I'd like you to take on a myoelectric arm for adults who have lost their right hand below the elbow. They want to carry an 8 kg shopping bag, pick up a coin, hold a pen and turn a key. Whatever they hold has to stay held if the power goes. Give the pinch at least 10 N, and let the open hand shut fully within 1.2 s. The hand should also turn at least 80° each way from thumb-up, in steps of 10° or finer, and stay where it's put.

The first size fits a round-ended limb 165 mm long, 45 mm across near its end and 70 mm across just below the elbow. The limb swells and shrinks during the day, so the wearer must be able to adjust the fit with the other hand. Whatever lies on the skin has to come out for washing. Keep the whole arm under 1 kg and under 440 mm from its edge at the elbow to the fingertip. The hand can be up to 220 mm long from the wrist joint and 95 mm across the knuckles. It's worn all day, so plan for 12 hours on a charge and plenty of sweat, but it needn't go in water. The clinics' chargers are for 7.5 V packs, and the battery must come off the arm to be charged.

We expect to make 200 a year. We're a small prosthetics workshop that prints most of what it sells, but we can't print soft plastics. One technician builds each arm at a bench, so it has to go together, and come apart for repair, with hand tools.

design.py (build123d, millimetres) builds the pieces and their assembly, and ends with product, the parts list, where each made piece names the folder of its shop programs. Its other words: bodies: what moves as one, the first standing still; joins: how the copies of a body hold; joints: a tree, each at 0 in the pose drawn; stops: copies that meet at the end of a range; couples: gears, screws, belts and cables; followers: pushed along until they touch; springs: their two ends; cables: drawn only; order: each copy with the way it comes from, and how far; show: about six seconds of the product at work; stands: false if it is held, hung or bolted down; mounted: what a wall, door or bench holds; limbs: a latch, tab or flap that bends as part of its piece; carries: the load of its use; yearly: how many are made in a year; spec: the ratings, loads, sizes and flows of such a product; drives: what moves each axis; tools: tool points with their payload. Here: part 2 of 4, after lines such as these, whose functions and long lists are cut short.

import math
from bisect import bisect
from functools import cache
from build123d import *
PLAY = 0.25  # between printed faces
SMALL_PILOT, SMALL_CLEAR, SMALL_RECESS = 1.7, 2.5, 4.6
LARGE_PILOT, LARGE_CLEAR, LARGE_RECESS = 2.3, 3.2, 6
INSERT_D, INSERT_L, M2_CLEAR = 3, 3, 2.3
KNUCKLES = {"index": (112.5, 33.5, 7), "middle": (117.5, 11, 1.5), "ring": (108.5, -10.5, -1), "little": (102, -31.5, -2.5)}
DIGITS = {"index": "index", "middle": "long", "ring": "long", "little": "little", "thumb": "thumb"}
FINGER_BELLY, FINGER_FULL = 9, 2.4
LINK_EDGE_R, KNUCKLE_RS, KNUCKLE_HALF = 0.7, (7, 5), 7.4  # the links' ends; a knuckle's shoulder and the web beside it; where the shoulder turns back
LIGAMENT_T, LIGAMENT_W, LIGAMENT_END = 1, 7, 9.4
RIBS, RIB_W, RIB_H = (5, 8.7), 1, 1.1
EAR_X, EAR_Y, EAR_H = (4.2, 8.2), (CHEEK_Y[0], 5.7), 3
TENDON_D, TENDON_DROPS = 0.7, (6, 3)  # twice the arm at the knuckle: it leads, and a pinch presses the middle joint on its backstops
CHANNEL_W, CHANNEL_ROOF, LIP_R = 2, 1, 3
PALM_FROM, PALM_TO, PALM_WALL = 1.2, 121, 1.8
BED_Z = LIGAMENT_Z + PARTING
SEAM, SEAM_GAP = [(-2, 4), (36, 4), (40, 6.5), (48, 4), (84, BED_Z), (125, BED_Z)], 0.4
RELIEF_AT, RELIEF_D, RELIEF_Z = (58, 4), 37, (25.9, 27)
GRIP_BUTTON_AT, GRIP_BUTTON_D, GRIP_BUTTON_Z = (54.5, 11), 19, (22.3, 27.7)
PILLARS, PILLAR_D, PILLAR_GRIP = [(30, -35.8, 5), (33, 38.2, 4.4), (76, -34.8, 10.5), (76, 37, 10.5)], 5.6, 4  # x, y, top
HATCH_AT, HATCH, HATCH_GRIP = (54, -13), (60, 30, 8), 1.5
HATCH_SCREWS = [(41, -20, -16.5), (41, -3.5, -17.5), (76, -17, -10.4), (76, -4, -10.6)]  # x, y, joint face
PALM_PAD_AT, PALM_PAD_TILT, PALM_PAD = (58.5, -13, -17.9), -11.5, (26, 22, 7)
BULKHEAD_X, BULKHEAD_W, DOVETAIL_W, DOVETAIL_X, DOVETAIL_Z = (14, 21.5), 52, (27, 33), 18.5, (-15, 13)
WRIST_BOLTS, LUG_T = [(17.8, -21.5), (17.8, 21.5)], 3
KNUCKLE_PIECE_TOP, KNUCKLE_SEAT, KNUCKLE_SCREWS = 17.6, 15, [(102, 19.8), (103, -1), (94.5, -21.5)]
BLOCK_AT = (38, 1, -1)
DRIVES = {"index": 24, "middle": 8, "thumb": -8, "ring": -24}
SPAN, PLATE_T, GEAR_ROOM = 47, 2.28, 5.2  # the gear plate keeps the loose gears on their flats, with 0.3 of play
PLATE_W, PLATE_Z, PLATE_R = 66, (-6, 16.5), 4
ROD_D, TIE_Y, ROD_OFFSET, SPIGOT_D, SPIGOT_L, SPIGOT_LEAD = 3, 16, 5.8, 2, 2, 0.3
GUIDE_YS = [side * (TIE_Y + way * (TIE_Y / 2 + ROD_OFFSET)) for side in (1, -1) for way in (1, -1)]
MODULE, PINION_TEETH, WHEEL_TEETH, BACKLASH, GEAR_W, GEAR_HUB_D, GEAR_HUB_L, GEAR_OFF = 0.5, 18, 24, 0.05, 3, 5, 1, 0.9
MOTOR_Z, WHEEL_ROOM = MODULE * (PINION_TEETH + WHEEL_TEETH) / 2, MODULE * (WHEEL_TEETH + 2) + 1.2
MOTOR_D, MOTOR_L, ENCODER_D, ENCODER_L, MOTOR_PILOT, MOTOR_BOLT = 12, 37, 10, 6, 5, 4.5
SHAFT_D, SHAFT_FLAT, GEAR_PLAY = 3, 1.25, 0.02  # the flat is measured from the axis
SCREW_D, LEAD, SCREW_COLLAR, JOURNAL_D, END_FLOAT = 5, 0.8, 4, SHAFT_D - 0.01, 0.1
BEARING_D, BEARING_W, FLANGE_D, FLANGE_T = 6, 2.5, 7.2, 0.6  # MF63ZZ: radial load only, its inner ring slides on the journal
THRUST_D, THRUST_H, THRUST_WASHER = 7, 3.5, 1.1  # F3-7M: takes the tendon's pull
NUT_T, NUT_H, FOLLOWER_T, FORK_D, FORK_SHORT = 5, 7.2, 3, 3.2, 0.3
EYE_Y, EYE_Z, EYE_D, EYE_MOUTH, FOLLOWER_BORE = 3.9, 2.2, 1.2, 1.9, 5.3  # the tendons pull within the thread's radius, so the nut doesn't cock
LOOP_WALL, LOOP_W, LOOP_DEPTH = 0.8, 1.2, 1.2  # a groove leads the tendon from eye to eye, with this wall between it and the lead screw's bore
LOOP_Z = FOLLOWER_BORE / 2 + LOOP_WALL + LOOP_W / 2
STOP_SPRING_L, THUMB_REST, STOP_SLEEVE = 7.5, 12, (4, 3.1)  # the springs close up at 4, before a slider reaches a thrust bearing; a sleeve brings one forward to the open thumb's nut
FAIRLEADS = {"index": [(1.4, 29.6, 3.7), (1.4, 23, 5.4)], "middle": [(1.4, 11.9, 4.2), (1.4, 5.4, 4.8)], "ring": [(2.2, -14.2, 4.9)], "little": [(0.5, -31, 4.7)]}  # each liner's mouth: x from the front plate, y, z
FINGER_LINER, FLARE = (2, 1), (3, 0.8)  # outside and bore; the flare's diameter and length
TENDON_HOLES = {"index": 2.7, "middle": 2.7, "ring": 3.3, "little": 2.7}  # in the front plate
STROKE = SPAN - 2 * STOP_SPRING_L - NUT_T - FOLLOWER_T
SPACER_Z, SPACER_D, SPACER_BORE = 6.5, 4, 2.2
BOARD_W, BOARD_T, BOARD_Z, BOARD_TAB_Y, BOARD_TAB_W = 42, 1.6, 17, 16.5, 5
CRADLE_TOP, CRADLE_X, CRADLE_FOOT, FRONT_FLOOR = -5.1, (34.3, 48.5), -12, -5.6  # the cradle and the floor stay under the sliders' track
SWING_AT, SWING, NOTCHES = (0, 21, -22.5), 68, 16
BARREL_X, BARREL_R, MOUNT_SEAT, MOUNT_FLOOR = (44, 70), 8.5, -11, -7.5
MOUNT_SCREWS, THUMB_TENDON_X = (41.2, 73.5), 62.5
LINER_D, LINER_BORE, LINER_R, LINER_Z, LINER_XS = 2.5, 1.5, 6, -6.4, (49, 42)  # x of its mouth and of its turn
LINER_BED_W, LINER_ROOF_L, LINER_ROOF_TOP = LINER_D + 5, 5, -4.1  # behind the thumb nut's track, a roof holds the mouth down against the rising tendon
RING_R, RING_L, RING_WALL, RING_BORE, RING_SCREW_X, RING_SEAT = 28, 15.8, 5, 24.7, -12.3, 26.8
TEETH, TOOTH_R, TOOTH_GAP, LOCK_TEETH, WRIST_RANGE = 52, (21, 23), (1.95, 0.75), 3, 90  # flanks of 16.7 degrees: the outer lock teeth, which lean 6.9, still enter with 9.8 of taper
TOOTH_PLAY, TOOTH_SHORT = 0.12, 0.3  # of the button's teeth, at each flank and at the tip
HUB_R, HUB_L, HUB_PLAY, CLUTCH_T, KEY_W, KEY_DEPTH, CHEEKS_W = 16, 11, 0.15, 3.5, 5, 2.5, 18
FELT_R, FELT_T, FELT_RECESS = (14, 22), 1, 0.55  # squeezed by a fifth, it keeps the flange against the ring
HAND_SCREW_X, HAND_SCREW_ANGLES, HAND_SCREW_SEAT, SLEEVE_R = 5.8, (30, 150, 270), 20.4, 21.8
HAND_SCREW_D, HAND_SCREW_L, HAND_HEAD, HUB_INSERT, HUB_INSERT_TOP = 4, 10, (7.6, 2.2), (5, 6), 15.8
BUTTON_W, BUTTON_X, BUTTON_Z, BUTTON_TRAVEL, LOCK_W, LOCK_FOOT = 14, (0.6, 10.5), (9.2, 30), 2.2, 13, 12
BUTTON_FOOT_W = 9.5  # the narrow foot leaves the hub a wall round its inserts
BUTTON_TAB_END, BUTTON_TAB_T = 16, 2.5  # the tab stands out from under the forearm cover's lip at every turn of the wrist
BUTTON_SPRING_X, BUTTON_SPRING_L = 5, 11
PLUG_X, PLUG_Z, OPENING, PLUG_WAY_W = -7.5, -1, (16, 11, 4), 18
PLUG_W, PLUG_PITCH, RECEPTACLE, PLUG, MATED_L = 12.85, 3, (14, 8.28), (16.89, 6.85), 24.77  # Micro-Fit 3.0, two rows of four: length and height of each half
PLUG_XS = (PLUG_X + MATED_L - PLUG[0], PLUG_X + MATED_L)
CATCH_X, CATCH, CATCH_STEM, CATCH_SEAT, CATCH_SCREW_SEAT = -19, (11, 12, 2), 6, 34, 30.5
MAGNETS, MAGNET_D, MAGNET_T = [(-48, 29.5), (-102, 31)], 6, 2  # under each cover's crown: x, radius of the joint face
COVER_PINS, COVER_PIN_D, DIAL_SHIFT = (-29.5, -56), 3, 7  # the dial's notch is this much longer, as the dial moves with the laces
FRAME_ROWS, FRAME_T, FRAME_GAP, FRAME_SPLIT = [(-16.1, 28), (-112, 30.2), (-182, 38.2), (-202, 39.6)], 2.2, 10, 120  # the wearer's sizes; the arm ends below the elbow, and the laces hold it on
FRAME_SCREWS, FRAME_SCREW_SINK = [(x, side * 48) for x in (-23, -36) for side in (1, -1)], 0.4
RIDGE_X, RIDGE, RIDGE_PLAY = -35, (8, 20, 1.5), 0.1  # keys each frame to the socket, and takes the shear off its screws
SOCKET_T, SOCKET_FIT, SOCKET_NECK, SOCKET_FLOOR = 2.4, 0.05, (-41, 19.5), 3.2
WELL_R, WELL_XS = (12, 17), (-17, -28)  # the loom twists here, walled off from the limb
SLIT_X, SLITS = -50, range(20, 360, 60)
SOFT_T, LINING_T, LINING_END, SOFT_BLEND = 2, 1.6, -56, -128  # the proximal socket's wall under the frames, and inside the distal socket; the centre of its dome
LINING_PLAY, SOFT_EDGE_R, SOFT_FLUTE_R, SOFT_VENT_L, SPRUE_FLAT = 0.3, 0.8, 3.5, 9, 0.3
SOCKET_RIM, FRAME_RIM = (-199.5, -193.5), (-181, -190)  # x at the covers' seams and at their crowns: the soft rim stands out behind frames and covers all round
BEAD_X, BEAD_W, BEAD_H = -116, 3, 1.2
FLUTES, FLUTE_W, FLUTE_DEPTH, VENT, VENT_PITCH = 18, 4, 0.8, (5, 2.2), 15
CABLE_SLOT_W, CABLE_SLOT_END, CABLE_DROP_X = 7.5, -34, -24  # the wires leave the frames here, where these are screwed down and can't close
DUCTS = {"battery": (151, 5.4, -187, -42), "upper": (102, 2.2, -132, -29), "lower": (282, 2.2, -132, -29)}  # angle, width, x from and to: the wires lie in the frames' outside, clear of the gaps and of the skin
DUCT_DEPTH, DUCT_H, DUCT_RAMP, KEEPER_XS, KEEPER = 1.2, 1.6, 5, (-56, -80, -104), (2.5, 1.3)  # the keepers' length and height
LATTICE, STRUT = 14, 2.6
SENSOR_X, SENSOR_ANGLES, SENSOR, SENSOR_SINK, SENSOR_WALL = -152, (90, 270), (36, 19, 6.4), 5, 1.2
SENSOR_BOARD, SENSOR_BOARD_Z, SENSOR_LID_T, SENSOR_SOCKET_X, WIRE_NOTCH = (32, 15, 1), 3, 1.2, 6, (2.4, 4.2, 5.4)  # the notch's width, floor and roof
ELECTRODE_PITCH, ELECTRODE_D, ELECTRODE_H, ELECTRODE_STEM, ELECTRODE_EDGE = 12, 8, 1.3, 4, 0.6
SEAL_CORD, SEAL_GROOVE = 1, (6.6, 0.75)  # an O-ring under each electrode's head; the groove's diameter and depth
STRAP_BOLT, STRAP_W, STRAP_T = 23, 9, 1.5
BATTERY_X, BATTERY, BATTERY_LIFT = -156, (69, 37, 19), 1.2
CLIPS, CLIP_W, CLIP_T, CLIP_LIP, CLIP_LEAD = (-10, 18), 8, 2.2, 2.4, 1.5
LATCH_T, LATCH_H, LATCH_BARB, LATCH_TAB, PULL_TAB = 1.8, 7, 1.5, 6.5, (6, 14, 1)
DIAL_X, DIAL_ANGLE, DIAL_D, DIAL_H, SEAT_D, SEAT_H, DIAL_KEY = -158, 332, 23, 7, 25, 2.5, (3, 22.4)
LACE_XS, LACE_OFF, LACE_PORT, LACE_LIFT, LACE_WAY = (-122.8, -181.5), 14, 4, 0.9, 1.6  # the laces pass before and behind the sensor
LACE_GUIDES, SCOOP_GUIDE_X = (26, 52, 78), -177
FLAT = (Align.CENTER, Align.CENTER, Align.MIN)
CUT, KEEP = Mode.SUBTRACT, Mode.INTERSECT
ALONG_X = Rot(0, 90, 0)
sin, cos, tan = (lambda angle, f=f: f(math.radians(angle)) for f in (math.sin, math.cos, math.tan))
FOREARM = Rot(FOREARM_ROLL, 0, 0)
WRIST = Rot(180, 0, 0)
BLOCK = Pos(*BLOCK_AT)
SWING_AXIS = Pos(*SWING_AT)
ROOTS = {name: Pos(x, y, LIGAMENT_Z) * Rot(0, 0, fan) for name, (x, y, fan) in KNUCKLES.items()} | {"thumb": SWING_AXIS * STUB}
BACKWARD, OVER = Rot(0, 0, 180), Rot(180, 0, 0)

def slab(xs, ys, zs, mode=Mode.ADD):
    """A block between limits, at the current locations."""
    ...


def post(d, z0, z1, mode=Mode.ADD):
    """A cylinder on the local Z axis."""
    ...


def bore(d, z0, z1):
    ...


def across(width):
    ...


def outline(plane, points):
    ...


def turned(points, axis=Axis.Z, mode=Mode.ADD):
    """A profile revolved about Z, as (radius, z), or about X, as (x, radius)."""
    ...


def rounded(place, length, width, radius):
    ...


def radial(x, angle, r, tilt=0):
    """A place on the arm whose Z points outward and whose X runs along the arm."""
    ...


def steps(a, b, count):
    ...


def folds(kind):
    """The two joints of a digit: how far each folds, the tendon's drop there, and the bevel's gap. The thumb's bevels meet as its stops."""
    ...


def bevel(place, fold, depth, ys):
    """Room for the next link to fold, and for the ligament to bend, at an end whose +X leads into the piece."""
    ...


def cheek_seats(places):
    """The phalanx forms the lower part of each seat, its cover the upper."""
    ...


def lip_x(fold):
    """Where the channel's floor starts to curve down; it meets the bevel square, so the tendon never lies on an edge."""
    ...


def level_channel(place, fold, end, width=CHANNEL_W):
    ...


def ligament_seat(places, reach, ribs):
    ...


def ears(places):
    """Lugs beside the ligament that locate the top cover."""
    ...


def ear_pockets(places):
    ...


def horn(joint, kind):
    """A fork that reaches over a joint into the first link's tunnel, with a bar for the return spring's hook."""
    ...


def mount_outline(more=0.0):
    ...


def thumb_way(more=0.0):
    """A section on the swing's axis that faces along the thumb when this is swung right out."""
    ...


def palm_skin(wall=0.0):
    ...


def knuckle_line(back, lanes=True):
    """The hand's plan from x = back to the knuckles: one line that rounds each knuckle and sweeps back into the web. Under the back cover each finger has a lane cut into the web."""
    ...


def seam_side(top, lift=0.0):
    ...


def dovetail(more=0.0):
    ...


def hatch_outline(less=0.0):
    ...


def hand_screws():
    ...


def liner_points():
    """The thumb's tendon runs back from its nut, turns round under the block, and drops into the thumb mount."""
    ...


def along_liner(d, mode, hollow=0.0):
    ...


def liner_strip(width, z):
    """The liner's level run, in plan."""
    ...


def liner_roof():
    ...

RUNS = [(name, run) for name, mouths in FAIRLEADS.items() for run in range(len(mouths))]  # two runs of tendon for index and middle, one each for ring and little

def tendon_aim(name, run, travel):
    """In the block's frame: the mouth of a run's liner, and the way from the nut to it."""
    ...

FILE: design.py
def tendon_hole(name, run):
    """y and z of a run's hole in the front plate; the tendon passes it without touching, wherever the nut stands."""
    mouth_at, aim = tendon_aim(name, run, STROKE / 6)
    middle = mouth_at - aim * (mouth_at.X - SPAN - PLATE_T / 2) / aim.X
    return round(middle.Y, 1), round(middle.Z, 1)


def fairlead(name, run):
    """The place of a liner's flare, which faces the nut, and the easy curve from there through the knuckle bed into line with the finger."""
    (mouth_at, aim), fold = tendon_aim(name, run, STROKE / 3), folds(name)[0]
    flare = BLOCK * Location(Plane(mouth_at, z_dir=aim))
    end = ROOTS[name] * Pos(-lip_x(fold) - 0.6, (len(FAIRLEADS[name]) - 1) * (1 - 2 * run) * (FINGER_LINER[0] + 0.1) / 2, (FINGER_LINER[1] - TENDON_D) / 2 - fold[1])
    start = flare.position + aim * FLARE[1]
    reach = (end.position - start).length / 3
    return flare, Edge.make_bezier(start, start + aim * reach, end.position - end.x_axis.direction * reach, end.position)


def along_fairlead(name, run, flare_profile, d, mode, hollow=0.0):
    flare, curve = fairlead(name, run)
    with BuildSketch(Plane(flare * Pos(0, 0, FLARE[1]))) as section:
        Circle(d / 2)
        if hollow:
            Circle(hollow / 2, mode=CUT)
    sweep(section.sketch, curve, mode=mode)
    revolve(flare * outline(Plane.XZ, flare_profile), flare.z_axis, mode=mode)


def make_finger_liner(name, run):
    """PTFE tube, flared hot at one end; the flare lies between the knuckle bed and the front plate, so the tendon can't drag it along."""
    outer, inner = FINGER_LINER
    with BuildPart() as liner:
        along_fairlead(name, run, [((FLARE[0] - outer + inner) / 2, 0), (FLARE[0] / 2, 0), (outer / 2, FLARE[1]), (inner / 2, FLARE[1])], outer, Mode.ADD, inner)
    return liner.part


def make_chassis():
    bed_x, knuckles = BLOCK_AT[0] + SPAN + PLATE_T, [ROOTS[name] * BACKWARD for name in KNUCKLES]
    with BuildPart() as solid:  # bulkhead, knuckle bed, cradle, the thumb mount's floor and the bosses
        slab(BULKHEAD_X, across(110), (-30, 30))
        slab((bed_x, 130), across(110), (-30, 30))
        slab((bed_x - PLATE_T - 2, bed_x), across(110), (-9, FRONT_FLOOR))
        slab(CRADLE_X, across(110), (CRADLE_FOOT, CRADLE_TOP))
        slab((BULKHEAD_X[1] - 0.5, bed_x), (SWING_AT[1] - 12.5, SWING_AT[1] + 13), (MOUNT_SEAT, MOUNT_FLOOR))
        extrude(Pos(0, SWING_AT[1], MOUNT_FLOOR) * mount_outline(PLAY + PALM_WALL), 30, dir=(0, 0, -1))
        extrude(SWING_AXIS * thumb_way(PALM_WALL), 40)
        extrude(liner_strip(LINER_BED_W, CRADLE_TOP), CRADLE_TOP - CRADLE_FOOT, dir=(0, 0, -1))
        liner_roof()
        with Locations(*[Pos(x, y, 0) for x, y, _ in PILLARS]):
            post(PILLAR_D + 1.6, -30, 30)
        for x, y, z in HATCH_SCREWS:
            with Locations((x, y)):
                post(PILLAR_D, z, FRONT_FLOOR)
        (x, y0, _), (_, y1, _) = HATCH_SCREWS[2:]
        slab((x - PILLAR_D / 2 - 0.4, bed_x), (y0 - 6, y1 + 6), (-9, FRONT_FLOOR))
    with BuildPart() as room:
        add(palm_skin(PALM_WALL))
        extrude(hatch_outline(), 30)
        add(solid.part, mode=CUT)
    with BuildPart() as blank:  # all below the seam, with its holes and slots
        extrude(knuckle_line(-2), 40, both=True)
        extrude(seam_side(50), 60, both=True, mode=CUT)
        slab(BULKHEAD_X, across(BULKHEAD_W), (0, DOVETAIL_Z[1]))
        for x, y, top in PILLARS:
            with Locations((x, y)):
                post(PILLAR_D - 0.6, top - 3, top)
                bore(SMALL_CLEAR, top - PILLAR_GRIP, top)
                bore(SMALL_RECESS, -30, top - PILLAR_GRIP)
        # finger roots
        for name in KNUCKLES:
            place, fold = ROOTS[name] * BACKWARD, folds(name)[0]
            bevel(place, fold, FINGER_BELLY + 4, (-25 if name == "index" else -11.2, {"little": 25, "index": 13}.get(name, 11.2)))
            level_channel(place, fold, lip_x(fold) + 0.8, CHANNEL_W + len(FAIRLEADS[name]) - 1)
        for name, run in RUNS:  # each liner is threaded in from the block's side, up to its flare
            bore_d = FINGER_LINER[0] + 0.3 + 0.1 * run
            along_fairlead(name, run, [(0, -3), (FLARE[0] / 2 + 0.15, -3), (FLARE[0] / 2 + 0.15, 0), (bore_d / 2, FLARE[1]), (0, FLARE[1])], bore_d, CUT)
        ligament_seat(knuckles, LIGAMENT_END + 0.2, RIBS)
        cheek_seats(knuckles)
        ears(knuckles)
        with Locations(*KNUCKLE_SCREWS):
            bore(SMALL_PILOT, KNUCKLE_SEAT - 10.2, BED_Z)
        # slots for the actuator block's plates, and room for its screw heads and flanges; the tendons draw the front plate against the bed
        with Locations(BLOCK):
            slab((-PLATE_T - PLAY, PLAY), across(PLATE_W + 2 * PLAY), (PLATE_Z[0], 30), CUT)
            slab((SPAN - PLAY, SPAN + PLATE_T), across(PLATE_W + 2 * PLAY), (PLATE_Z[0], 30), CUT)
            with Locations((0, TIE_Y), (0, -TIE_Y)):
                slab((SPAN, SPAN + PLATE_T + 1.7), across(4), (-2, 30), CUT)
            with Locations(*[(0, y) for y in DRIVES.values()]):
                slab((SPAN, SPAN + PLATE_T + FLANGE_T + 0.3), across(FLANGE_D + 2 * PLAY), (-FLANGE_D / 2 - PLAY, 30), CUT)
                with Locations(ALONG_X):
                    bore(WHEEL_ROOM, GEAR_X - 0.4, GEAR_X + GEAR_W + 0.4)
        for x, y, z in HATCH_SCREWS:
            with Locations((x, y, z)):
                bore(SMALL_PILOT, 0, 7)
        # seat of the thumb mount, and the keyhole groove along which its tendon's liner is threaded, under the roof and up to a step
        extrude(Pos(0, SWING_AT[1], MOUNT_SEAT) * mount_outline(PLAY), 30, dir=(0, 0, -1), mode=CUT)
        extrude(SWING_AXIS * thumb_way(), 45, mode=CUT)
        with Locations(*[(x, SWING_AT[1]) for x in MOUNT_SCREWS]):
            bore(SMALL_CLEAR, MOUNT_SEAT, MOUNT_FLOOR)
            bore(SMALL_RECESS, MOUNT_FLOOR, 0)
        extrude(liner_strip(LINER_BORE, LINER_Z), 3, dir=(0, 0, 1), mode=CUT)
        liner_roof()
        along_liner(LINER_D + 0.2, CUT)
        slab((LINER_XS[0], LINER_XS[0] + 6), [liner_points()[0][1] + y for y in across(8)], (LINER_Z - 0.6, 0), CUT)
        # dovetail and inserts of the wrist piece, the way for its plug, and the ways to the wrist's button and screws
        extrude(dovetail(HUB_PLAY), 40, dir=(0, 0, 1), mode=CUT)
        slab(BULKHEAD_X, across(PLUG_WAY_W), (-PLUG_Z - OPENING[1] / 2, 20), CUT)
        with Locations(*[(x, y, DOVETAIL_Z[1]) for x, y in WRIST_BOLTS]):
            bore(INSERT_D, -INSERT_L - 2, 0)
        with Locations(WRIST):
            slab((0, BUTTON_X[1] + 0.4), across(BUTTON_W + 0.8), (15, 30), CUT)
            with Locations(*hand_screws()[:2]):
                bore(HAND_HEAD[0] + 0.5, 15, 40)
    with BuildPart() as waste:
        slab((-1, 130), across(108), across(76))
        add(blank.part, mode=CUT)
    with BuildPart() as chassis:
        add(palm_skin())
        add(room.part, mode=CUT)
        add(waste.part, mode=CUT)
    return chassis.part


def make_palm_cover():
    with BuildPart() as room:
        add(palm_skin(PALM_WALL))
        with Locations(*HATCH_SCREWS):
            bore(PILLAR_D + 1.4, -10, 0)
    with BuildPart() as cover:
        add(palm_skin())
        extrude(rounded(Pos(*PALM_PAD_AT) * Rot(0, PALM_PAD_TILT, 0), PALM_PAD[0] + 2, PALM_PAD[1] + 2, PALM_PAD[2] + 1), 5)
        add(room.part, mode=CUT)
        extrude(hatch_outline(0.3), 30, mode=KEEP)
        with Locations(*HATCH_SCREWS):
            bore(SMALL_CLEAR, -2, 0)
            bore(SMALL_RECESS, -12, -HATCH_GRIP)
    return cover.part


def make_back_cover():
    with BuildPart() as room:
        add(palm_skin(PALM_WALL))
        for x, y, top in PILLARS:
            with Locations((x, y)):
                bore(PILLAR_D, top, 30)
        with Locations(BLOCK * Pos(SPAN / 2, 0, 0)):  # these hold the board in its notches, and so the actuator block down
            with GridLocations(SPAN + PLATE_T, 2 * BOARD_TAB_Y, 2, 2):
                slab(across(PLATE_T), across(BOARD_TAB_W - 1), (BOARD_Z + BOARD_T, 35), CUT)
        with Locations(GRIP_BUTTON_AT):
            bore(GRIP_BUTTON_D + 3, GRIP_BUTTON_Z[0] - 0.8, 30)
    with BuildPart() as cover:
        add(palm_skin())
        extrude(seam_side(-40, SEAM_GAP), 60, both=True, mode=CUT)
        extrude(knuckle_line(-2, lanes=False), 40, both=True, mode=KEEP)
        fillet([edge for edge in cover.edges() if edge.center().X > KNUCKLES["little"][0] - 3 and edge.center().Z > BED_Z + 1 and abs((edge % 0.5).Z) < 0.99], LINK_EDGE_R)
        with BuildSketch(Plane.XZ.shift_origin((RELIEF_AT[0], 0, 0)).offset(-RELIEF_AT[1])):
            with BuildLine():
                edge = (RELIEF_D / 2 - 0.6, RELIEF_Z[0])
                TangentArc((0, RELIEF_Z[1]), edge, tangent=(1, 0))
                Polyline(edge, (RELIEF_D / 2, RELIEF_Z[0] - 0.8), (RELIEF_D / 2, 20), (0, 20), (0, RELIEF_Z[1]))
            make_face()
        revolve(axis=Axis((*RELIEF_AT, 0), (0, 0, 1)))
        add(room.part, mode=CUT)
        for x, y, top in PILLARS:
            with Locations((x, y, top)):
                bore(PILLAR_D, -3, 0)
                bore(SMALL_PILOT, 0, 6)
        with Locations(GRIP_BUTTON_AT):
            bore(GRIP_BUTTON_D + 0.3, GRIP_BUTTON_Z[0], 30)
            bore(GRIP_BUTTON_D - 3, 20, 30)
    return cover.part


def make_knuckle_piece():
    plate_x, knuckles = BLOCK_AT[0] + SPAN, [ROOTS[name] * BACKWARD for name in KNUCKLES]
    with BuildPart() as piece:
        extrude(Pos(0, 0, BED_Z) * knuckle_line(plate_x + PLATE_T + 2), KNUCKLE_PIECE_TOP - BED_Z, dir=(0, 0, 1))
        add(palm_skin(PALM_WALL + 0.3), mode=KEEP)
        slab((plate_x + 0.2, plate_x + PLATE_T + 3), (BLOCK_AT[1] - 9, BLOCK_AT[1] + 9), (BLOCK_AT[2] + PLATE_Z[1], KNUCKLE_PIECE_TOP))  # holds the front plate down
        for name in KNUCKLES:
            horn(ROOTS[name], DIGITS[name])
        ear_pockets(knuckles)
        with Locations(ROOTS["little"] * BACKWARD):  # the outermost pocket is open to the side
            slab((EAR_X[0] - PLAY, EAR_X[1] + PLAY), (EAR_Y[1], 10), (0, EAR_H + PLAY), CUT)
        cheek_seats(knuckles)
        with Locations(*KNUCKLE_SCREWS):
            bore(SMALL_CLEAR, BED_Z, KNUCKLE_SEAT)
            bore(SMALL_RECESS, KNUCKLE_SEAT, 20)
    return piece.part


def make_wrist_piece():
    face, top = BULKHEAD_X[0] - HUB_PLAY, DOVETAIL_Z[1]
    with BuildPart() as piece:
        add(palm_skin(PALM_WALL + 0.4))
        slab((PALM_FROM, PALM_FROM + 1.2), across(80), across(80), KEEP)
        turned([(0.3, 0), (0.3, SLEEVE_R), (face, SLEEVE_R), (face, 0)], Axis.X)
        extrude(dovetail(), top - DOVETAIL_Z[0], dir=(0, 0, 1))
        slab((face - 3, BULKHEAD_X[1]), (WRIST_BOLTS[0][1] - 3, WRIST_BOLTS[1][1] + 3), (top, top + LUG_T))
        turned([(0, 0), (0, HUB_R + 1), (1, HUB_R + HUB_PLAY), (HUB_L, HUB_R + HUB_PLAY), (HUB_L, 0)], Axis.X, CUT)
        with Locations(Location(), WRIST):
            slab((0.6, HUB_L + 1), (HUB_R - KEY_DEPTH + PLAY, HUB_R + 1), across(KEY_W - 2 * HUB_PLAY))
        with Locations(*[(x, y, top) for x, y in WRIST_BOLTS]):
            bore(M2_CLEAR, 0, LUG_T)
        with Locations(WRIST):
            slab((0, 20), across(PLUG_W + PLAY), [PLUG_Z + z for z in across(PLUG[1] + PLAY)], CUT)
            slab((0, HUB_L), across(BUTTON_W + 2 * PLAY), (10, 30), CUT)
            with Locations(*hand_screws()):
                bore(HAND_SCREW_D + 0.2, 14, HAND_SCREW_SEAT)
                bore(HAND_HEAD[0] + 0.5, HAND_SCREW_SEAT, 40)
    return piece.part


# ---------------------------------------------------------------- actuator block

def plate_sketch(board_ears):
    """A plate as it lies flat: its x is the block's y, its y the block's z."""
    with BuildSketch() as sketch:
        with Locations((0, sum(PLATE_Z) / 2)):
            Rectangle(PLATE_W, PLATE_Z[1] - PLATE_Z[0])
        fillet(sketch.vertices().group_by(Axis.Y)[0], PLATE_R)
        fillet(sketch.vertices().group_by(Axis.Y)[-1], PLATE_R + 3)
        if board_ears:
            with Locations(*[(way * BOARD_TAB_Y, BOARD_Z + BOARD_T) for way in (1, -1)]):  # open notches: the board lifts out
                RectangleRounded(BOARD_TAB_W + 5.5, 2 * BOARD_T + 1, 0.8, align=(Align.CENTER, Align.MAX))
                Rectangle(BOARD_TAB_W + 2 * PLAY, 2 * BOARD_T, mode=CUT)
    return sketch.sketch


def plate_holes(kind):
    """x, y, diameter, how each is finished, its lead-in, and the face that this is on: 1 the upper, -1 the lower."""
    spacers, inner = [(way * TIE_Y, SPACER_Z) for way in (1, -1)], 1 if kind == "motor" else -1
    if kind == "gear":
        return [(*p, SPACER_BORE, "drill", 0, 1) for p in spacers]
    holes = [(y, 0, BEARING_D - 0.01, "ream", BEARING_D + 0.5, -inner) for y in DRIVES.values()] + [(y, 0, SPIGOT_D + 0.03, "ream", SPIGOT_D + 0.5, inner) for y in GUIDE_YS]
    holes += [(way * TIE_Y, 0, 1.8, "drill", 0, 1) for way in (1, -1)]
    if kind == "front":
        return holes + [(*tendon_hole(name, run), TENDON_HOLES[name], "drill", TENDON_HOLES[name] + 0.5, inner) for name, run in RUNS]
    holes += [(*p, 2, "tap", 0, 1) for p in spacers] + [(y, MOTOR_Z, MOTOR_PILOT + 0.1, "drill", MOTOR_PILOT + 0.7, inner) for y in DRIVES.values()]
    return holes + [(y + way * MOTOR_BOLT, MOTOR_Z, 1.8, "drill", 0, 1) for y in DRIVES.values() for way in (1, -1)]


def plate(kind):
    with BuildPart() as sheet:
        extrude(plate_sketch(kind != "gear"), PLATE_T)
        for x, y, d, _, lead_in, side in plate_holes(kind):
            with Locations(Pos(x, y, PLATE_T) if side > 0 else Pos(x, y, 0) * OVER):
                CounterSinkHole(d / 2, lead_in / 2, counter_sink_angle=90) if lead_in else Hole(d / 2)
    return sheet.part


def make_motor_plate(): return plate("motor")
def make_front_plate(): return plate("front")
def make_gear_plate(): return plate("gear")


def d_section(more):
    with BuildSketch() as sketch:
        Circle(SHAFT_D / 2 + more)
        split(bisect_by=Plane.YZ.offset(SHAFT_FLAT + more), keep=Keep.BOTTOM)
    return sketch.sketch


def gear(teeth):
    """An involute spur gear with a tooth on +X, a hub above it, and a bore for a shaft's flat."""
    pitch_r = MODULE * teeth / 2
    base_r, root_r, tip_r = pitch_r * cos(20), pitch_r - 1.25 * MODULE, pitch_r + MODULE
    unwound = lambda r: math.degrees(math.tan(a := math.acos(min(base_r / r, 1))) - a)
    half = lambda r: 90 / teeth - math.degrees(BACKLASH / 2 / pitch_r) + unwound(pitch_r) - unwound(r)
    at = lambda r, angle: (r * cos(angle), r * sin(angle))
    radii = (base_r, pitch_r, tip_r)
    with BuildPart() as wheel:
        with BuildSketch():
            with BuildLine():
                for turn in steps(0, 360, teeth)[:-1]:
                    for way in (1, -1):
                        Line(at(root_r, turn + way * half(base_r)), at(base_r, turn + way * half(base_r)))
                        ThreePointArc(*[at(r, turn + way * half(r)) for r in radii])
                    CenterArc((0, 0), tip_r, turn - half(tip_r), 2 * half(tip_r))
                    CenterArc((0, 0), root_r, turn + half(base_r), 360 / teeth - 2 * half(base_r))
            make_face()
        extrude(amount=GEAR_W, dir=(0, 0, 1))
        post(GEAR_HUB_D, GEAR_W, GEAR_W + GEAR_HUB_L)
        extrude(d_section(GEAR_PLAY), GEAR_W + GEAR_HUB_L, mode=CUT)
    return wheel.part


def make_pinion(): return gear(PINION_TEETH)
def make_wheel(): return gear(WHEEL_TEETH)


GEAR_X = -PLATE_T - GEAR_OFF - GEAR_HUB_L - GEAR_W
SCREW_ENDS = (GEAR_X, THRUST_H + END_FLOAT / 2, SPAN - THRUST_H - END_FLOAT / 2, SPAN + PLATE_T + FLANGE_T)  # gear end, the two shoulders, front end


def gear_flat():
    slab((SHAFT_FLAT, SHAFT_D), across(SHAFT_D), (GEAR_X, GEAR_X + GEAR_W + GEAR_HUB_L), CUT)


def lead_screw_profile():
    a, b, c, d = SCREW_ENDS
    r, journal, collar = SCREW_D / 2, JOURNAL_D / 2, SCREW_COLLAR / 2 - 0.1
    return [(journal - 0.3, a), (journal, a + 0.3), (journal, b), (collar, b), (collar, b + 1.6), (r, b + 2.2), (r, c - 0.6), (collar, c), (journal, c), (journal, d - 0.3), (journal - 0.3, d)]


def make_lead_screw():
    """Threaded M5 between its shoulders."""
    with BuildPart() as screw:
        turned([(0, SCREW_ENDS[0]), *lead_screw_profile(), (0, SCREW_ENDS[-1])])
        gear_flat()
    return screw.part


FORK_XS = (-ROD_OFFSET, TIE_Y / 2)  # its own rod, and the tie rod that it shares with its neighbour
EYES = [(x, y) for y in (EYE_Z, -EYE_Z) for x in (EYE_Y, -EYE_Y)]


def nut_sketch():
    with BuildSketch() as sketch:
        with Locations((FORK_XS[0] - 1, 0)):
            RectangleRounded(FORK_XS[1] - FORK_SHORT - FORK_XS[0] + 1, NUT_H, 1, align=(Align.MIN, Align.CENTER))
        with Locations((FORK_XS[0] - 2, 0), (FORK_XS[1] + 2, 0)):
            SlotCenterToCenter(4, FORK_D, mode=CUT)
    return sketch.sketch


def make_drive_nut():
    with BuildPart() as nut:
        extrude(nut_sketch(), NUT_T)
        Hole(SCREW_D / 2)  # tapped M5
        with Locations(*[(x, y, NUT_T) for x, y in EYES]):  # the tendons leave by the countersinks; four holes, so that it goes in either way up
            CounterSinkHole(EYE_D / 2, EYE_MOUTH / 2, counter_sink_angle=90)
    return nut.part


def loop_line(side):
    """The middle of the follower's groove, from eye to eye round the bore."""
    return Edge.make_three_point_arc((-EYE_Y, side * EYE_Z), (0, side * LOOP_Z), (EYE_Y, side * EYE_Z))


def make_follower():
    """Clear of the thread: if a finger is held shut it stays behind, and the tendon doesn't go slack."""
    with BuildPart() as follower:
        extrude(nut_sketch(), FOLLOWER_T)
        Hole(FOLLOWER_BORE / 2)
        with BuildSketch(Plane.XY.offset(FOLLOWER_T)):  # the tendon is looped through two eyes, and lies in the groove between them; two pairs, so that it goes in either way up
            for side in (1, -1):
                SlotArc(loop_line(side), LOOP_W)
        extrude(amount=-LOOP_DEPTH, mode=CUT)
        with Locations(*EYES):
            Hole(EYE_D / 2)
    return follower.part


def make_stop_sleeve():
    return tube(*STOP_SLEEVE, 0, THUMB_REST)


TIE_THREAD, TIE_DRILL, TIE_TAP_DEPTH, TIE_DRILL_DEPTH = 1.6, 1.25, 4.8, 6


def make_tie_rod():
    with BuildPart() as rod:
        Cylinder(ROD_D / 2, SPAN, align=FLAT)
        with Locations(Location(), Pos(0, 0, SPAN) * OVER):
            bore(TIE_THREAD, 0, TIE_TAP_DEPTH)  # tapped M1.6
            bore(TIE_DRILL, 0, TIE_DRILL_DEPTH)
    return rod.part


def make_guide_rod():
    """Its shoulders stand between the plates, and its spigots dowel them."""
    tip, spigot = SPIGOT_D / 2 - SPIGOT_LEAD, SPIGOT_D / 2
    end = [(0, -SPIGOT_L), (tip, -SPIGOT_L), (spigot, SPIGOT_LEAD - SPIGOT_L), (spigot, 0), (ROD_D / 2, 0)]
    with BuildPart() as rod:
        turned(end + [(r, SPAN - z) for r, z in end[::-1]])
    return rod.part


def make_gear_spacer():
    with BuildPart() as spacer:
        Cylinder(SPACER_D / 2, GEAR_ROOM, align=FLAT)
        Hole(SPACER_BORE / 2)
    return spacer.part

def main_board_sketch():
    with BuildSketch() as sketch:
        Rectangle(SPAN - 2 * PLAY, BOARD_W)
        with Locations((0, BOARD_TAB_Y), (0, -BOARD_TAB_Y)):
            Rectangle(SPAN + 2 * PLATE_T, BOARD_TAB_W)
    return sketch.sketch


def make_main_board():
    with BuildPart() as board:
        extrude(main_board_sketch(), BOARD_T)
    return board.part


def make_motor():
    """Gearhead, brushed motor and encoder in one case, behind its face at z = 0."""
    with BuildPart() as case:
        post(MOTOR_D, 0, MOTOR_L)
        post(ENCODER_D, MOTOR_L, MOTOR_L + ENCODER_L)
        post(MOTOR_PILOT, -1, 0)
        with Locations((0, 0, 12)):
            Torus(MOTOR_D / 2, 0.3, mode=CUT)
        bore(SHAFT_D + 0.06, -1, 8)
        with Locations((MOTOR_BOLT, 0), (-MOTOR_BOLT, 0)):
            bore(1.6, 0, 3)
    return case.part


def make_motor_shaft():
    with BuildPart() as shaft:
        post(SHAFT_D, GEAR_X, 8)
        chamfer(shaft.edges().group_by(Axis.Z)[0], 0.2)
        gear_flat()
    return shaft.part


def make_bearing_outer():
    with BuildPart() as ring:
        turned([(2.4, FLANGE_T), (FLANGE_D / 2, FLANGE_T), (FLANGE_D / 2, 0), (BEARING_D / 2, 0), (BEARING_D / 2, FLANGE_T - BEARING_W), (2.4, FLANGE_T - BEARING_W), (2.4, -1.6), (2.03, -1.6), (2.03, 0.3), (2.4, 0.3)])
    return ring.part


def make_bearing_inner():
    with BuildPart() as ring:
        post(4, FLANGE_T - BEARING_W, FLANGE_T)
        Hole(SHAFT_D / 2)
    return ring.part


def make_thrust_seat():
    with BuildPart() as washer:
        post(THRUST_D, 0, THRUST_WASHER)
        Hole(SHAFT_D / 2 + 0.1)
    return washer.part


def make_thrust_runner():
    """The shaft's washer, with the cage of balls."""
    with BuildPart() as washer:
        post(THRUST_D - 0.6, THRUST_WASHER, THRUST_H - THRUST_WASHER)
        post(THRUST_D - 0.2, THRUST_H - THRUST_WASHER, THRUST_H)
        Hole(SHAFT_D / 2)
    return washer.part


# ---------------------------------------------------------------- wrist

def teeth_sketch(x, count, less=0.0, short=0.0):
    """Tooth gaps of the ring, or the button's teeth, count to each side of +Z."""
    (r0, r1), (w0, w1) = TOOTH_R, TOOTH_GAP
    root, tip = w0 / 2 - less, w1 / 2 + short * (w0 - w1) / 2 / (r1 - r0) - less
    with BuildSketch(Plane.YZ.offset(x)) as sketch:
        with Locations(*[Rot(0, 0, k * 360 / TEETH) for k in range(-count, count + 1)]):
            Polygon((root, r0 - 0.6), (root, r0), (tip, r1 - short), (-tip, r1 - short), (-root, r0), (-root, r0 - 0.6), align=None)
    return sketch.sketch


def ring_screws():
    """In the forearm's frame, clear of the two cable slots."""
    return [radial(RING_SCREW_X, FRAME_SPLIT + 22.5 + 45 * k, 0) for k in range(8)]


def make_wrist_ring():
    with BuildPart() as ring:
        turned([(0, HUB_R + HUB_PLAY), (0, RING_R - 0.6), (-0.6, RING_R), (-RING_L, RING_R), (-RING_L, RING_BORE + 0.5), (0.5 - RING_L, RING_BORE), (-RING_WALL, RING_BORE), (-RING_WALL, HUB_R + 0.6), (0.5 - RING_WALL, HUB_R + HUB_PLAY)], Axis.X)
        with BuildSketch(Plane.YZ):  # its flat side gives the two end stops
            Circle(TOOTH_R[0])
            split(bisect_by=Plane.XZ.offset(CHEEKS_W / 2), keep=Keep.BOTTOM)
        extrude(amount=-RING_WALL, mode=CUT)
        extrude(teeth_sketch(0, TEETH * WRIST_RANGE // 360 + LOCK_TEETH // 2), RING_WALL, dir=(-1, 0, 0), mode=CUT)
        with Locations(*[WRIST * FOREARM * place for place in ring_screws()]):
            bore(LARGE_CLEAR, 20, RING_SEAT)
            bore(LARGE_RECESS, RING_SEAT, 30)
    return ring.part


CLUTCH_FACE = -RING_WALL - 0.05
CLUTCH_BACK = CLUTCH_FACE - CLUTCH_T
LOCK_FLOOR = LOCK_FOOT - BUTTON_TRAVEL  # the button's stop lies under its teeth, so they come right out though it tilts
RECESS_FLOOR, RECESS_STEP = (z - BUTTON_TRAVEL - 2 * PLAY for z in (BUTTON_Z[0], LOCK_FOOT))


def make_clutch_plate():
    with BuildPart() as clutch:
        turned([(CLUTCH_BACK, 0), (CLUTCH_BACK, RING_BORE - 0.3), (CLUTCH_FACE, RING_BORE - 0.3), (CLUTCH_FACE, HUB_R), (HUB_L - 0.6, HUB_R), (HUB_L, HUB_R - 0.6), (HUB_L, 0)], Axis.X)
        with BuildSketch(Plane.YZ.offset(CLUTCH_FACE)):  # cheeks beside the lock: they back its teeth, and meet the ring's end stops
            Circle(TOOTH_R[0] - PLAY)
            Rectangle(CHEEKS_W, 25, align=(Align.CENTER, Align.MIN), mode=KEEP)
        extrude(amount=RING_WALL)
        for width, floor in ((BUTTON_W, RECESS_STEP), (BUTTON_FOOT_W, RECESS_FLOOR)):
            slab((BUTTON_X[0] - PLAY, HUB_L), across(width + 2 * PLAY), (floor, 20), CUT)
        slab((CLUTCH_FACE, BUTTON_X[0]), across(LOCK_W + 2 * HUB_PLAY), (LOCK_FLOOR, 25), CUT)
        with Locations((BUTTON_SPRING_X, 0, RECESS_FLOOR)):
            post(3, 0, 1.6)
        with Locations(Location(), WRIST):
            slab((0.3, HUB_L), (HUB_R - KEY_DEPTH, 20), across(KEY_W), CUT)
        extrude(rounded(Pos(-2, 0, PLUG_Z) * ALONG_X, OPENING[1], OPENING[0], OPENING[2]), HUB_L + 3, mode=CUT)
        with Locations((0, 0, PLUG_Z)):  # the receptacle's pocket, the way for its wires, and room for its latch
            slab((PLUG_X, 0), across(PLUG_W + PLAY), across(RECEPTACLE[1] + PLAY), CUT)
            slab((CLUTCH_BACK, 0), across(PLUG_W - 1), across(RECEPTACLE[1] - 2), CUT)
            slab((-2, HUB_L), across(5), (-RECEPTACLE[1] / 2 - 2.6, 0), CUT)
        with Locations(*hand_screws()):
            bore(HUB_INSERT[0], HUB_INSERT_TOP - HUB_INSERT[1] - 0.3, 20)
    return clutch.part


def make_release_button():
    reach = CLUTCH_FACE + PLAY - BUTTON_X[0]
    with BuildPart() as button:
        with BuildSketch(Plane.YZ.offset(BUTTON_X[0])) as face:
            with Locations((0, LOCK_FOOT)):
                Rectangle(BUTTON_W, BUTTON_Z[1] - LOCK_FOOT, align=(Align.CENTER, Align.MIN))
                Rectangle(BUTTON_FOOT_W, LOCK_FOOT - BUTTON_Z[0], align=(Align.CENTER, Align.MAX))
            fillet(face.vertices().group_by(Axis.Y)[-1], 3)
        extrude(amount=BUTTON_TAB_END - BUTTON_X[0])
        slab((BUTTON_X[1], BUTTON_TAB_END), across(BUTTON_W), (0, BUTTON_Z[1] - BUTTON_TAB_T), CUT)
        fillet(button.faces().sort_by(Axis.X)[-1].edges(), 1)
        with BuildSketch(Plane.YZ.offset(BUTTON_X[0])):
            Circle(TOOTH_R[0] - 0.02)
            with Locations((0, LOCK_FOOT)):
                Rectangle(LOCK_W, 15, align=(Align.CENTER, Align.MIN), mode=KEEP)
        extrude(amount=reach)
        extrude(teeth_sketch(BUTTON_X[0], LOCK_TEETH // 2, TOOTH_PLAY, TOOTH_SHORT), -reach, dir=(-1, 0, 0))
        with Locations((BUTTON_SPRING_X, 0)):
            bore(5, BUTTON_Z[0], RECESS_FLOOR + BUTTON_SPRING_L)
    return button.part


def make_wrist_washer():
    with BuildPart() as washer:
        post(2 * FELT_R[1], 0, FELT_T)
        Hole(FELT_R[0])
    return washer.part


def make_wrist_plug():
    under = -RECEPTACLE[1] / 2
    with BuildPart() as plug:
        slab((PLUG_X, PLUG_XS[0]), across(PLUG_W), across(RECEPTACLE[1]))
        slab((-1.5, 0), across(3.4), (under - 2.2, under))
        slab((-1.5, 5), across(3.4), (under - 2.2, under - 1.2))
        with Locations(Plane.YZ):
            with GridLocations(PLUG_PITCH, PLUG_PITCH, 4, 2):
                slab(across(2.5), across(2.5), (0, PLUG_X + RECEPTACLE[0]))
                slab(across(1.4), across(1.4), (1, PLUG_X + RECEPTACLE[0]), CUT)
    return plug.part


def make_hand_plug():
    """Its catch for the latch is cut off: the hand's screws keep the pair mated, and the hand pulls straight off."""
    with BuildPart() as plug:
        slab(PLUG_XS, across(PLUG_W), across(PLUG[1]))
        with Locations(Plane.YZ):
            with GridLocations(PLUG_PITCH, PLUG_PITCH, 4, 2):
                slab(across(2.6), across(2.6), (0, PLUG_X + RECEPTACLE[0] + 0.2), CUT)
    return plug.part


# ---------------------------------------------------------------- sockets and frames

def frame_r(x):
    """Outer radius of the frames."""
    k = sum(x < row[0] for row in FRAME_ROWS[1:-1])
    (x0, r0), (x1, r1) = FRAME_ROWS[k:k + 2]
    return r0 + (r1 - r0) * (x - x0) / (x1 - x0)


def socket_r(x):
    return frame_r(x) - FRAME_T - SOCKET_FIT


def on_frame(x, angle, lift=0.0):
    return radial(x, angle, frame_r(x), math.degrees(math.atan(frame_r(x - 0.5) - frame_r(x + 0.5)))) * Pos(0, 0, lift)


FRAME_MIDDLES = {"lower": FRAME_SPLIT + 90, "upper": FRAME_SPLIT - 90}
SENSORS = [on_frame(SENSOR_X, angle, -SENSOR_SINK) for angle in SENSOR_ANGLES]
SENSOR_TOP = SENSOR[2] + SENSOR_LID_T
BATTERY_AT = on_frame(BATTERY_X, 180, BATTERY_LIFT)
DIAL_AT = on_frame(DIAL_X, DIAL_ANGLE)
CATCH_AT = radial(CATCH_X, 180, 0)


def frame_screws(which):
    return [on_frame(x, FRAME_MIDDLES[which] + angle) for x, angle in FRAME_SCREWS]


def ridge(which, more, zs, mode):
    with Locations(on_frame(RIDGE_X, FRAME_MIDDLES[which], -FRAME_T - SOCKET_FIT)):
        slab(across(RIDGE[0] + 2 * more), across(RIDGE[1] + 2 * more), zs, mode)


FLUTE_ANGLES = steps(0, 360, FLUTES)[:-1]
DISTAL_FLUTES, PROXIMAL_FLUTES = (SOCKET_NECK[0] - 4, FRAME_ROWS[1][0] + 6), (BEAD_X - 4.5, FRAME_ROWS[2][0] - 3)


def flutes(x0, x1):
    with Locations(*[on_frame((x0 + x1) / 2, angle, -FRAME_T - SOCKET_FIT) for angle in FLUTE_ANGLES]):
        slab(across(x0 - x1), across(FLUTE_W), (-FLUTE_DEPTH, 0.5), CUT)


def vent_spots(x0, x1):
    """x and angle of the vents, staggered from flute to flute."""
    return [(x0 - VENT_PITCH * (i + 0.35 + k % 2 / 2), angle) for k, angle in enumerate(FLUTE_ANGLES) for i in range(int((x0 - x1) / VENT_PITCH))]


def make_distal_socket():
    """The arm's stiff core: it carries the wrist and the frames, and the proximal socket lines it."""
    face, end, (neck_x, neck_r), floor = CLUTCH_BACK - PLAY, FRAME_ROWS[1][0] + 0.3, SOCKET_NECK, WELL_XS[1] - SOCKET_FLOOR
    with BuildPart() as socket:
        outside = [(face, RING_BORE - HUB_PLAY - 0.6), (face - 0.6, RING_BORE - HUB_PLAY), (-RING_L, RING_BORE - HUB_PLAY), (-RING_L, socket_r(-RING_L)), (end, socket_r(end))]
        cup = [(end, socket_r(end) - SOCKET_T), (neck_x - 3, socket_r(neck_x - 3) - SOCKET_T), (neck_x, neck_r), (neck_x + 3, neck_r), (floor, WELL_R[0]), (floor, 0)]
        well = [(WELL_XS[1], 0), (WELL_XS[1], WELL_R[1]), (WELL_XS[0] - 3, WELL_R[1]), (WELL_XS[0], WELL_R[0]), (face - FELT_RECESS, WELL_R[0])]
        turned(outside + cup + well + [(face - FELT_RECESS, FELT_R[1] + PLAY), (face, FELT_R[1] + PLAY)], Axis.X)
        for which in FRAME_MIDDLES:
            ridge(which, 0, (-3, RIDGE[2]), Mode.ADD)
        flutes(*DISTAL_FLUTES)
        with BuildSketch(*[Plane(on_frame(x, angle)) for x, angle in vent_spots(*DISTAL_FLUTES) if angle not in SLITS]) as vents:
            SlotOverall(*VENT)
        extrude(vents.sketch, -FRAME_T - SOCKET_T - 1, mode=CUT)
        with BuildSketch(*[Plane(radial(SLIT_X, angle, neck_r)) for angle in SLITS]) as slits:
            SlotOverall(80, VENT[1], align=(Align.MAX, Align.CENTER))
        extrude(slits.sketch, 12, mode=CUT)
        for angle in (FRAME_SPLIT, FRAME_SPLIT + 180):
            way = [(0, 5), (0, 30), (CABLE_SLOT_END, 30), (CABLE_SLOT_END, socket_r(CABLE_SLOT_END) - 1), (WELL_XS[1] + 1, WELL_R[1] - 1), (WELL_XS[1] + 1, 5)]
            extrude(Rot(angle - 90, 0, 0) * outline(Plane.XZ, way), CABLE_SLOT_W / 2, both=True, mode=CUT)
        with Locations(*ring_screws()):
            bore(LARGE_PILOT, RING_SEAT - 10.2, 25)
        with Locations(*frame_screws("lower"), *frame_screws("upper")):
            bore(SMALL_PILOT, -7.7, 0)
        with Locations(CATCH_AT):
            bore(SMALL_PILOT, 20.5, 30)
    return socket.part


def behind_rim(seam, crown):
    """Seen along Z, all behind a rim."""
    end, half = FRAME_ROWS[-1][0] - 5, FRAME_ROWS[-1][1] + 1
    with BuildSketch() as side:
        with BuildLine():
            edge = ThreePointArc((seam, -half), (crown, 0), (seam, half))
            Polyline(edge @ 1, (end, half), (end, -half), edge @ 0)
        make_face()
    return side.sketch


def lining_r(x):
    return socket_r(x) - SOCKET_T - LINING_PLAY


def cup(wall, rows):
    """The proximal socket's outside or inside: a dome, and a cone through the rows of x and radius."""
    r = lining_r(LINING_END) - wall
    with BuildSketch(Plane.XZ) as side:
        with BuildLine():
            dome = CenterArc((LINING_END, 0), r, 0, 90)
            Polyline(dome @ 1, *rows, (rows[-1][0], 0), dome @ 0)
        make_face()
    return side.sketch


def limb_rows(full):
    start = FRAME_ROWS[1][0]
    return [(start, lining_r(start) - LINING_T - full), *[(x, socket_r(x) - SOFT_T - full) for x in (SOFT_BLEND, FRAME_ROWS[2][0], FRAME_ROWS[3][0])]]


def make_proximal_socket(full=0.0):
    """One soft cup against the whole limb. Its flutes and staggered slots let it open and close with the laces. Its bead lies in the frames' groove; with the laces slack it is pinched and drawn out to wash.
    full is what the mould adds all over."""
    start = FRAME_ROWS[1][0]
    bead = [(BEAD_X + way * (BEAD_W / 2 + 0.6 * low), socket_r(BEAD_X + way * (BEAD_W / 2 + 0.6 * low)) + BEAD_H * (1 - low)) for way, low in ((1, 1), (1, 0), (-1, 0), (-1, 1))]
    outside = [(start, lining_r(start)), (start, socket_r(start)), *bead, *[(x, socket_r(x)) for x, _ in FRAME_ROWS[2:]]]
    free = [angle for angle in FLUTE_ANGLES if all(abs(angle - sensor) > 20 for sensor in SENSOR_ANGLES)]
    with BuildPart() as socket:
        revolve(cup(-full, [(x, r + full) for x, r in outside]), Axis.X)
        revolve(cup(LINING_T + full, limb_rows(full)), Axis.X, mode=CUT)
        split(bisect_by=Plane.YZ.offset(LINING_END + lining_r(LINING_END) - SPRUE_FLAT), keep=Keep.BOTTOM)  # the sprue is cut off flush with this flat
        extrude(behind_rim(*SOCKET_RIM), 50, both=True, mode=CUT)
        fillet(socket.faces().filter_by(GeomType.CYLINDER).sort_by(Axis.X)[0].edges(), SOFT_EDGE_R)
        with Locations(*[on_frame(sum(PROXIMAL_FLUTES) / 2, angle, full + SOFT_FLUTE_R - FLUTE_DEPTH - FRAME_T - SOCKET_FIT) * ALONG_X for angle in free]):
            Cylinder(SOFT_FLUTE_R, PROXIMAL_FLUTES[0] - PROXIMAL_FLUTES[1], mode=CUT)
        for xs, angles, length, radius in ((DISTAL_FLUTES, FLUTE_ANGLES, VENT[0], lining_r), (PROXIMAL_FLUTES, free, SOFT_VENT_L, socket_r)):  # the first lie in line with those of the distal socket
            with BuildSketch(*[Plane(radial(x, angle, radius(x) - 1) * Rot(round(angle / 90) * 90 - angle, 0, 0)) for x, angle in vent_spots(*xs) if angle in angles]) as vents:
                SlotOverall(length - 2 * full, VENT[1] - 2 * full)
            extrude(vents.sketch, 5, both=True, mode=CUT)
        extrude(rounded(Pos(SENSORS[0].position.X, 0, 0), SENSOR[0] + 1.6 - 2 * full, SENSOR[1] + 1.6 - 2 * full, 5.8 - full), 50, both=True, mode=CUT)
    return socket.part


def lace_x(x, angle):
    """The rear lace keeps ahead of the scoop."""
    return max(x, SCOOP_GUIDE_X) if abs(angle) <= LACE_GUIDES[0] else x


def lace_guides(which):
    """x and angle: one at each edge, and on the upper frame a row that leads the laces round."""
    angles = [FRAME_MIDDLES[which] + way * (90 - LACE_OFF) for way in (1, -1)] + list(LACE_GUIDES) * (which == "upper")
    return [(lace_x(x, angle), angle) for x in LACE_XS for angle in angles]


def duct_floor(name):
    """x and radius; it runs out at both ends, and rides over the bead."""
    _, _, x0, x1 = DUCTS[name]
    flat, foot, crest = BEAD_W / 2 + 0.9, BEAD_W / 2 + DUCT_RAMP - 1, BEAD_H + 0.1
    rises = [(x0, DUCT_DEPTH), (x0 + DUCT_RAMP, 0), (BEAD_X - foot, 0), (BEAD_X - flat, crest), (BEAD_X + flat, crest), (BEAD_X + foot, 0), (x1 - DUCT_RAMP, 0), (x1, DUCT_DEPTH)]
    return [(x, frame_r(x) - DUCT_DEPTH + rise) for x, rise in rises]


def lattice(which, solid):
    """Triangular windows in rows round the frame, but for the solid patches (x, angle, half length, half angle)."""
    rise, faces = LATTICE * sin(60), []
    for row, x in enumerate(steps(-50, -50 - 10 * rise, 10)):
        each = math.degrees(LATTICE / 2 / frame_r(x))
        for k in range(-12, 13):
            angle = FRAME_MIDDLES[which] + k * each
            if abs(k * each) < 79 - each and not any(abs(x - px) < dx + rise / 2 - 2 and abs((angle - pa + 180) % 360 - 180) < da + each * 0.6 for px, pa, dx, da in solid):
                way = 1 if (k + row) % 2 else -1
                with BuildSketch(Plane(on_frame(x, angle, 1) * Pos(-way * rise / 6, 0, 0) * Rot(0, 0, 90 - 90 * way))) as window:
                    RegularPolygon(LATTICE / math.sqrt(3) - STRUT, 3)
                faces.append(window.sketch.face())
    return faces


def battery_holder():
    """The battery slides in from the elbow under two pairs of lips, up to a stop. A square barb clicks in behind it; the thumb presses its tab aside."""
    side, middle, end = BATTERY[1] / 2 + PLAY, BATTERY[2] / 2, BATTERY[0] / 2 + PLAY
    way_in = [(side, 0), (side, middle + 3.1), (side - CLIP_LIP, middle + 6.7)]
    section = lambda x, half: BATTERY_AT * outline(Plane.YZ.offset(x), [*half, *[(-y, z) for y, z in half[::-1]]])
    for x in CLIPS:
        extrude(section(x, [*way_in, (side - CLIP_LIP + 1.8, middle + 8), (side + CLIP_T, middle + 4), (side + CLIP_T, -12)]), CLIP_W / 2, both=True)
        flared = [(y + CLIP_LEAD, z + CLIP_LEAD * (k - 1)) for k, (y, z) in enumerate(way_in)]
        loft([section(x - CLIP_W / 2, flared), section(x - CLIP_W / 2 + CLIP_LEAD, way_in)], mode=CUT)
    barb, tab = side - PLAY - LATCH_BARB, -end - LATCH_TAB
    latch = [(CLIPS[0], side), (-end, side), (-end, barb), (-end - 1, barb), (tab + 1, side + LATCH_T - 1), (tab, side + LATCH_T - 1), (tab, side + LATCH_T), (CLIPS[0], side + LATCH_T)]
    extrude(BATTERY_AT * outline(Plane.XY.offset(middle - 0.5), latch), LATCH_H / 2, both=True)
    with Locations(BATTERY_AT):
        slab((end, end + 2.5), across(16), (-4, 5))


def frame(which):
    middle, sensor_angle = FRAME_MIDDLES[which], SENSOR_ANGLES[which == "lower"]
    sensor, strap_z, guides = SENSORS[which == "lower"], SENSOR_TOP, [on_frame(*guide) for guide in lace_guides(which)]
    hump = lambda lift, half: [(BEAD_X + way * (half + 1.2 * low), frame_r(BEAD_X + way * (half + 1.2 * low)) + lift + (BEAD_H + 0.1) * (1 - low)) for way, low in ((1, 1), (1, 0), (-1, 0), (-1, 1))]
    solid = [(SENSOR_X, sensor_angle, STRAP_BOLT + 5, 19), (BEAD_X, middle, 4, 90), *[(x, sensor_angle, 5, 10) for x, _ in MAGNETS], *[(x, sensor_angle, 3, 6) for x in COVER_PINS]]
    ducts = {name: DUCTS[name] for name in [which] + ["battery"] * (which == "lower")}
    solid += [(x, angle, 3, 4) for x, angle in lace_guides(which)] + [((x0 + x1) / 2, angle, (x1 - x0) / 2, width + 3) for angle, width, x0, x1 in ducts.values()]
    solid += [(BATTERY_X + x, 180, CLIP_W / 2, 38) for x in CLIPS] if which == "lower" else [(DIAL_X, DIAL_ANGLE, SEAT_D / 2 + 1, 22)]
    with BuildPart() as half:
        inner = [(x, r - FRAME_T) for x, r in FRAME_ROWS]
        turned([*FRAME_ROWS[:2], *hump(0, BEAD_W / 2 + 0.9), *FRAME_ROWS[2:], *inner[:1:-1], *hump(-FRAME_T, BEAD_W / 2 + 0.2)[::-1], inner[1], inner[0]], Axis.X)
        with BuildPart(mode=Mode.PRIVATE) as fittings:
            with Locations(*[sensor * Pos(way * STRAP_BOLT, 0, 0) for way in (1, -1)]):
                post(7, 0, strap_z)
            for x, r in MAGNETS:
                with Locations(radial(x, sensor_angle, 0)):
                    post(MAGNET_D + 3, 20, r)
            for angle, width, *_ in ducts.values():
                with Locations(*[on_frame(x, angle) for x in KEEPER_XS]):
                    slab(across(KEEPER[0]), across(width + 2), (-1.5, KEEPER[1]))
            with Locations(*guides):
                slab(across(4), across(2), (-1.5, 2.6))
            if which == "lower":
                battery_holder()
            else:
                with Locations(DIAL_AT):
                    post(SEAT_D, -4, SEAT_H)
            turned([(inner[0][0], 0), *[(x, r + 0.02) for x, r in inner], (inner[-1][0], 0)], Axis.X, CUT)
        extrude(behind_rim(*FRAME_RIM), 50, both=True, mode=CUT)
        add(fittings.part)
        with Locations(radial(0, middle, FRAME_GAP / 2)):
            slab((FRAME_ROWS[-1][0], 0), across(140), (0, 70), KEEP)
        extrude(lattice(which, solid), -FRAME_T - 3, mode=CUT)
        extrude(rounded(sensor, SENSOR[0] + 1.6, SENSOR[1] + 1.6, 5.8), 12, mode=CUT)
        with Locations(*[sensor * Pos(way * STRAP_BOLT, 0, strap_z) for way in (1, -1)]):
            bore(INSERT_D, -5, 0)
        for name, (angle, width, *_) in ducts.items():  # each passes under its keepers, and the battery's through the saddles
            floor = duct_floor(name)
            extrude(Rot(angle - 90, 0, 0) * outline(Plane.XZ, [*floor, *[(x, r + DUCT_H) for x, r in floor[::-1]]]), width / 2, both=True, mode=CUT)
        with Locations(*[radial(x, sensor_angle, r) for x, r in MAGNETS]):
            bore(MAGNET_D + 0.3, -MAGNET_T, 0)
        for k, x in enumerate(COVER_PINS, 1):  # the rear hole has more play, as the frame starts to bend there
            with Locations(radial(x, sensor_angle, 0)):
                bore(COVER_PIN_D + 2 * k * PLAY, 20, 35)
        with Locations(*[place * Pos(0, 0, LACE_LIFT) * Rot(90, 0, 0) for place in guides]):
            bore(LACE_WAY, -2, 2)
        ridge(which, RIDGE_PLAY, (-4, 4), CUT)
        with Locations(*frame_screws(which)):
            bore(SMALL_CLEAR, -4, 0)
            bore(SMALL_RECESS, -FRAME_SCREW_SINK, 1)
        if which == "lower":
            with Locations(CATCH_AT):
                bore(CATCH_STEM + 2 * PLAY, 20, 35)
                slab((0, 10), across(CATCH_STEM + 2 * PLAY), (20, 35), CUT)
        else:
            with Locations(DIAL_AT):  # the dial's seat, with notches for its lugs and ports for the laces
                bore(SEAT_D - 4.7, 0, SEAT_H)
                slab(across(DIAL_KEY[0] + PLAY), across(DIAL_KEY[1] + PLAY), (0, SEAT_H), CUT)
                with Locations(*[Pos(0, way * LACE_PORT, LACE_LIFT) * ALONG_X for way in (1, -1)]):
                    bore(LACE_WAY, -15, 15)
    return half.part


def make_lower_frame(): return frame("lower")
def make_upper_frame(): return frame("upper")


def make_dial_housing():
    with BuildPart() as housing:
        post(SEAT_D - 5, 0, SEAT_H + 0.5)
        slab(across(DIAL_KEY[0]), across(DIAL_KEY[1]), (0, SEAT_H))
        post(6, SEAT_H, DIAL_H)
    return housing.part


def make_dial_knob():
    with BuildPart() as knob:
        post(DIAL_D, SEAT_H + 0.5, SEAT_H + DIAL_H)
        chamfer(knob.edges().group_by(Axis.Z)[-1], 1.2)
        with PolarLocations(DIAL_D / 2 + 0.4, 18):
            bore(2, 0, 12)
        bore(6.05, 0, DIAL_H + 0.1)
    return knob.part


def electrode_places():
    return [Pos(k * ELECTRODE_PITCH, 0, 0) for k in (-1, 0, 1)]


def make_sensor_enclosure():
    with BuildPart() as case:
        extrude(rounded(Location(), *SENSOR[:2], 5), SENSOR[2])
        chamfer(case.edges().group_by(Axis.Z)[0], 0.8)
        extrude(rounded(Pos(0, 0, SENSOR_WALL), SENSOR[0] - 2 * SENSOR_WALL, SENSOR[1] - 2 * SENSOR_WALL, 3.8), SENSOR[2], mode=CUT)
        with Locations(*electrode_places()):
            post(SEAL_GROOVE[0] + 2, 0, SENSOR_BOARD_Z)
            bore(ELECTRODE_STEM + PLAY, 0, SENSOR_BOARD_Z)
            bore(SEAL_GROOVE[0], 0, SEAL_GROOVE[1])
        with Locations((SENSOR_SOCKET_X, 0)):  # the wires are bedded in silicone here, under the cover's tongues
            slab(across(WIRE_NOTCH[0]), across(30), (WIRE_NOTCH[1], SENSOR[2]), CUT)
    return case.part
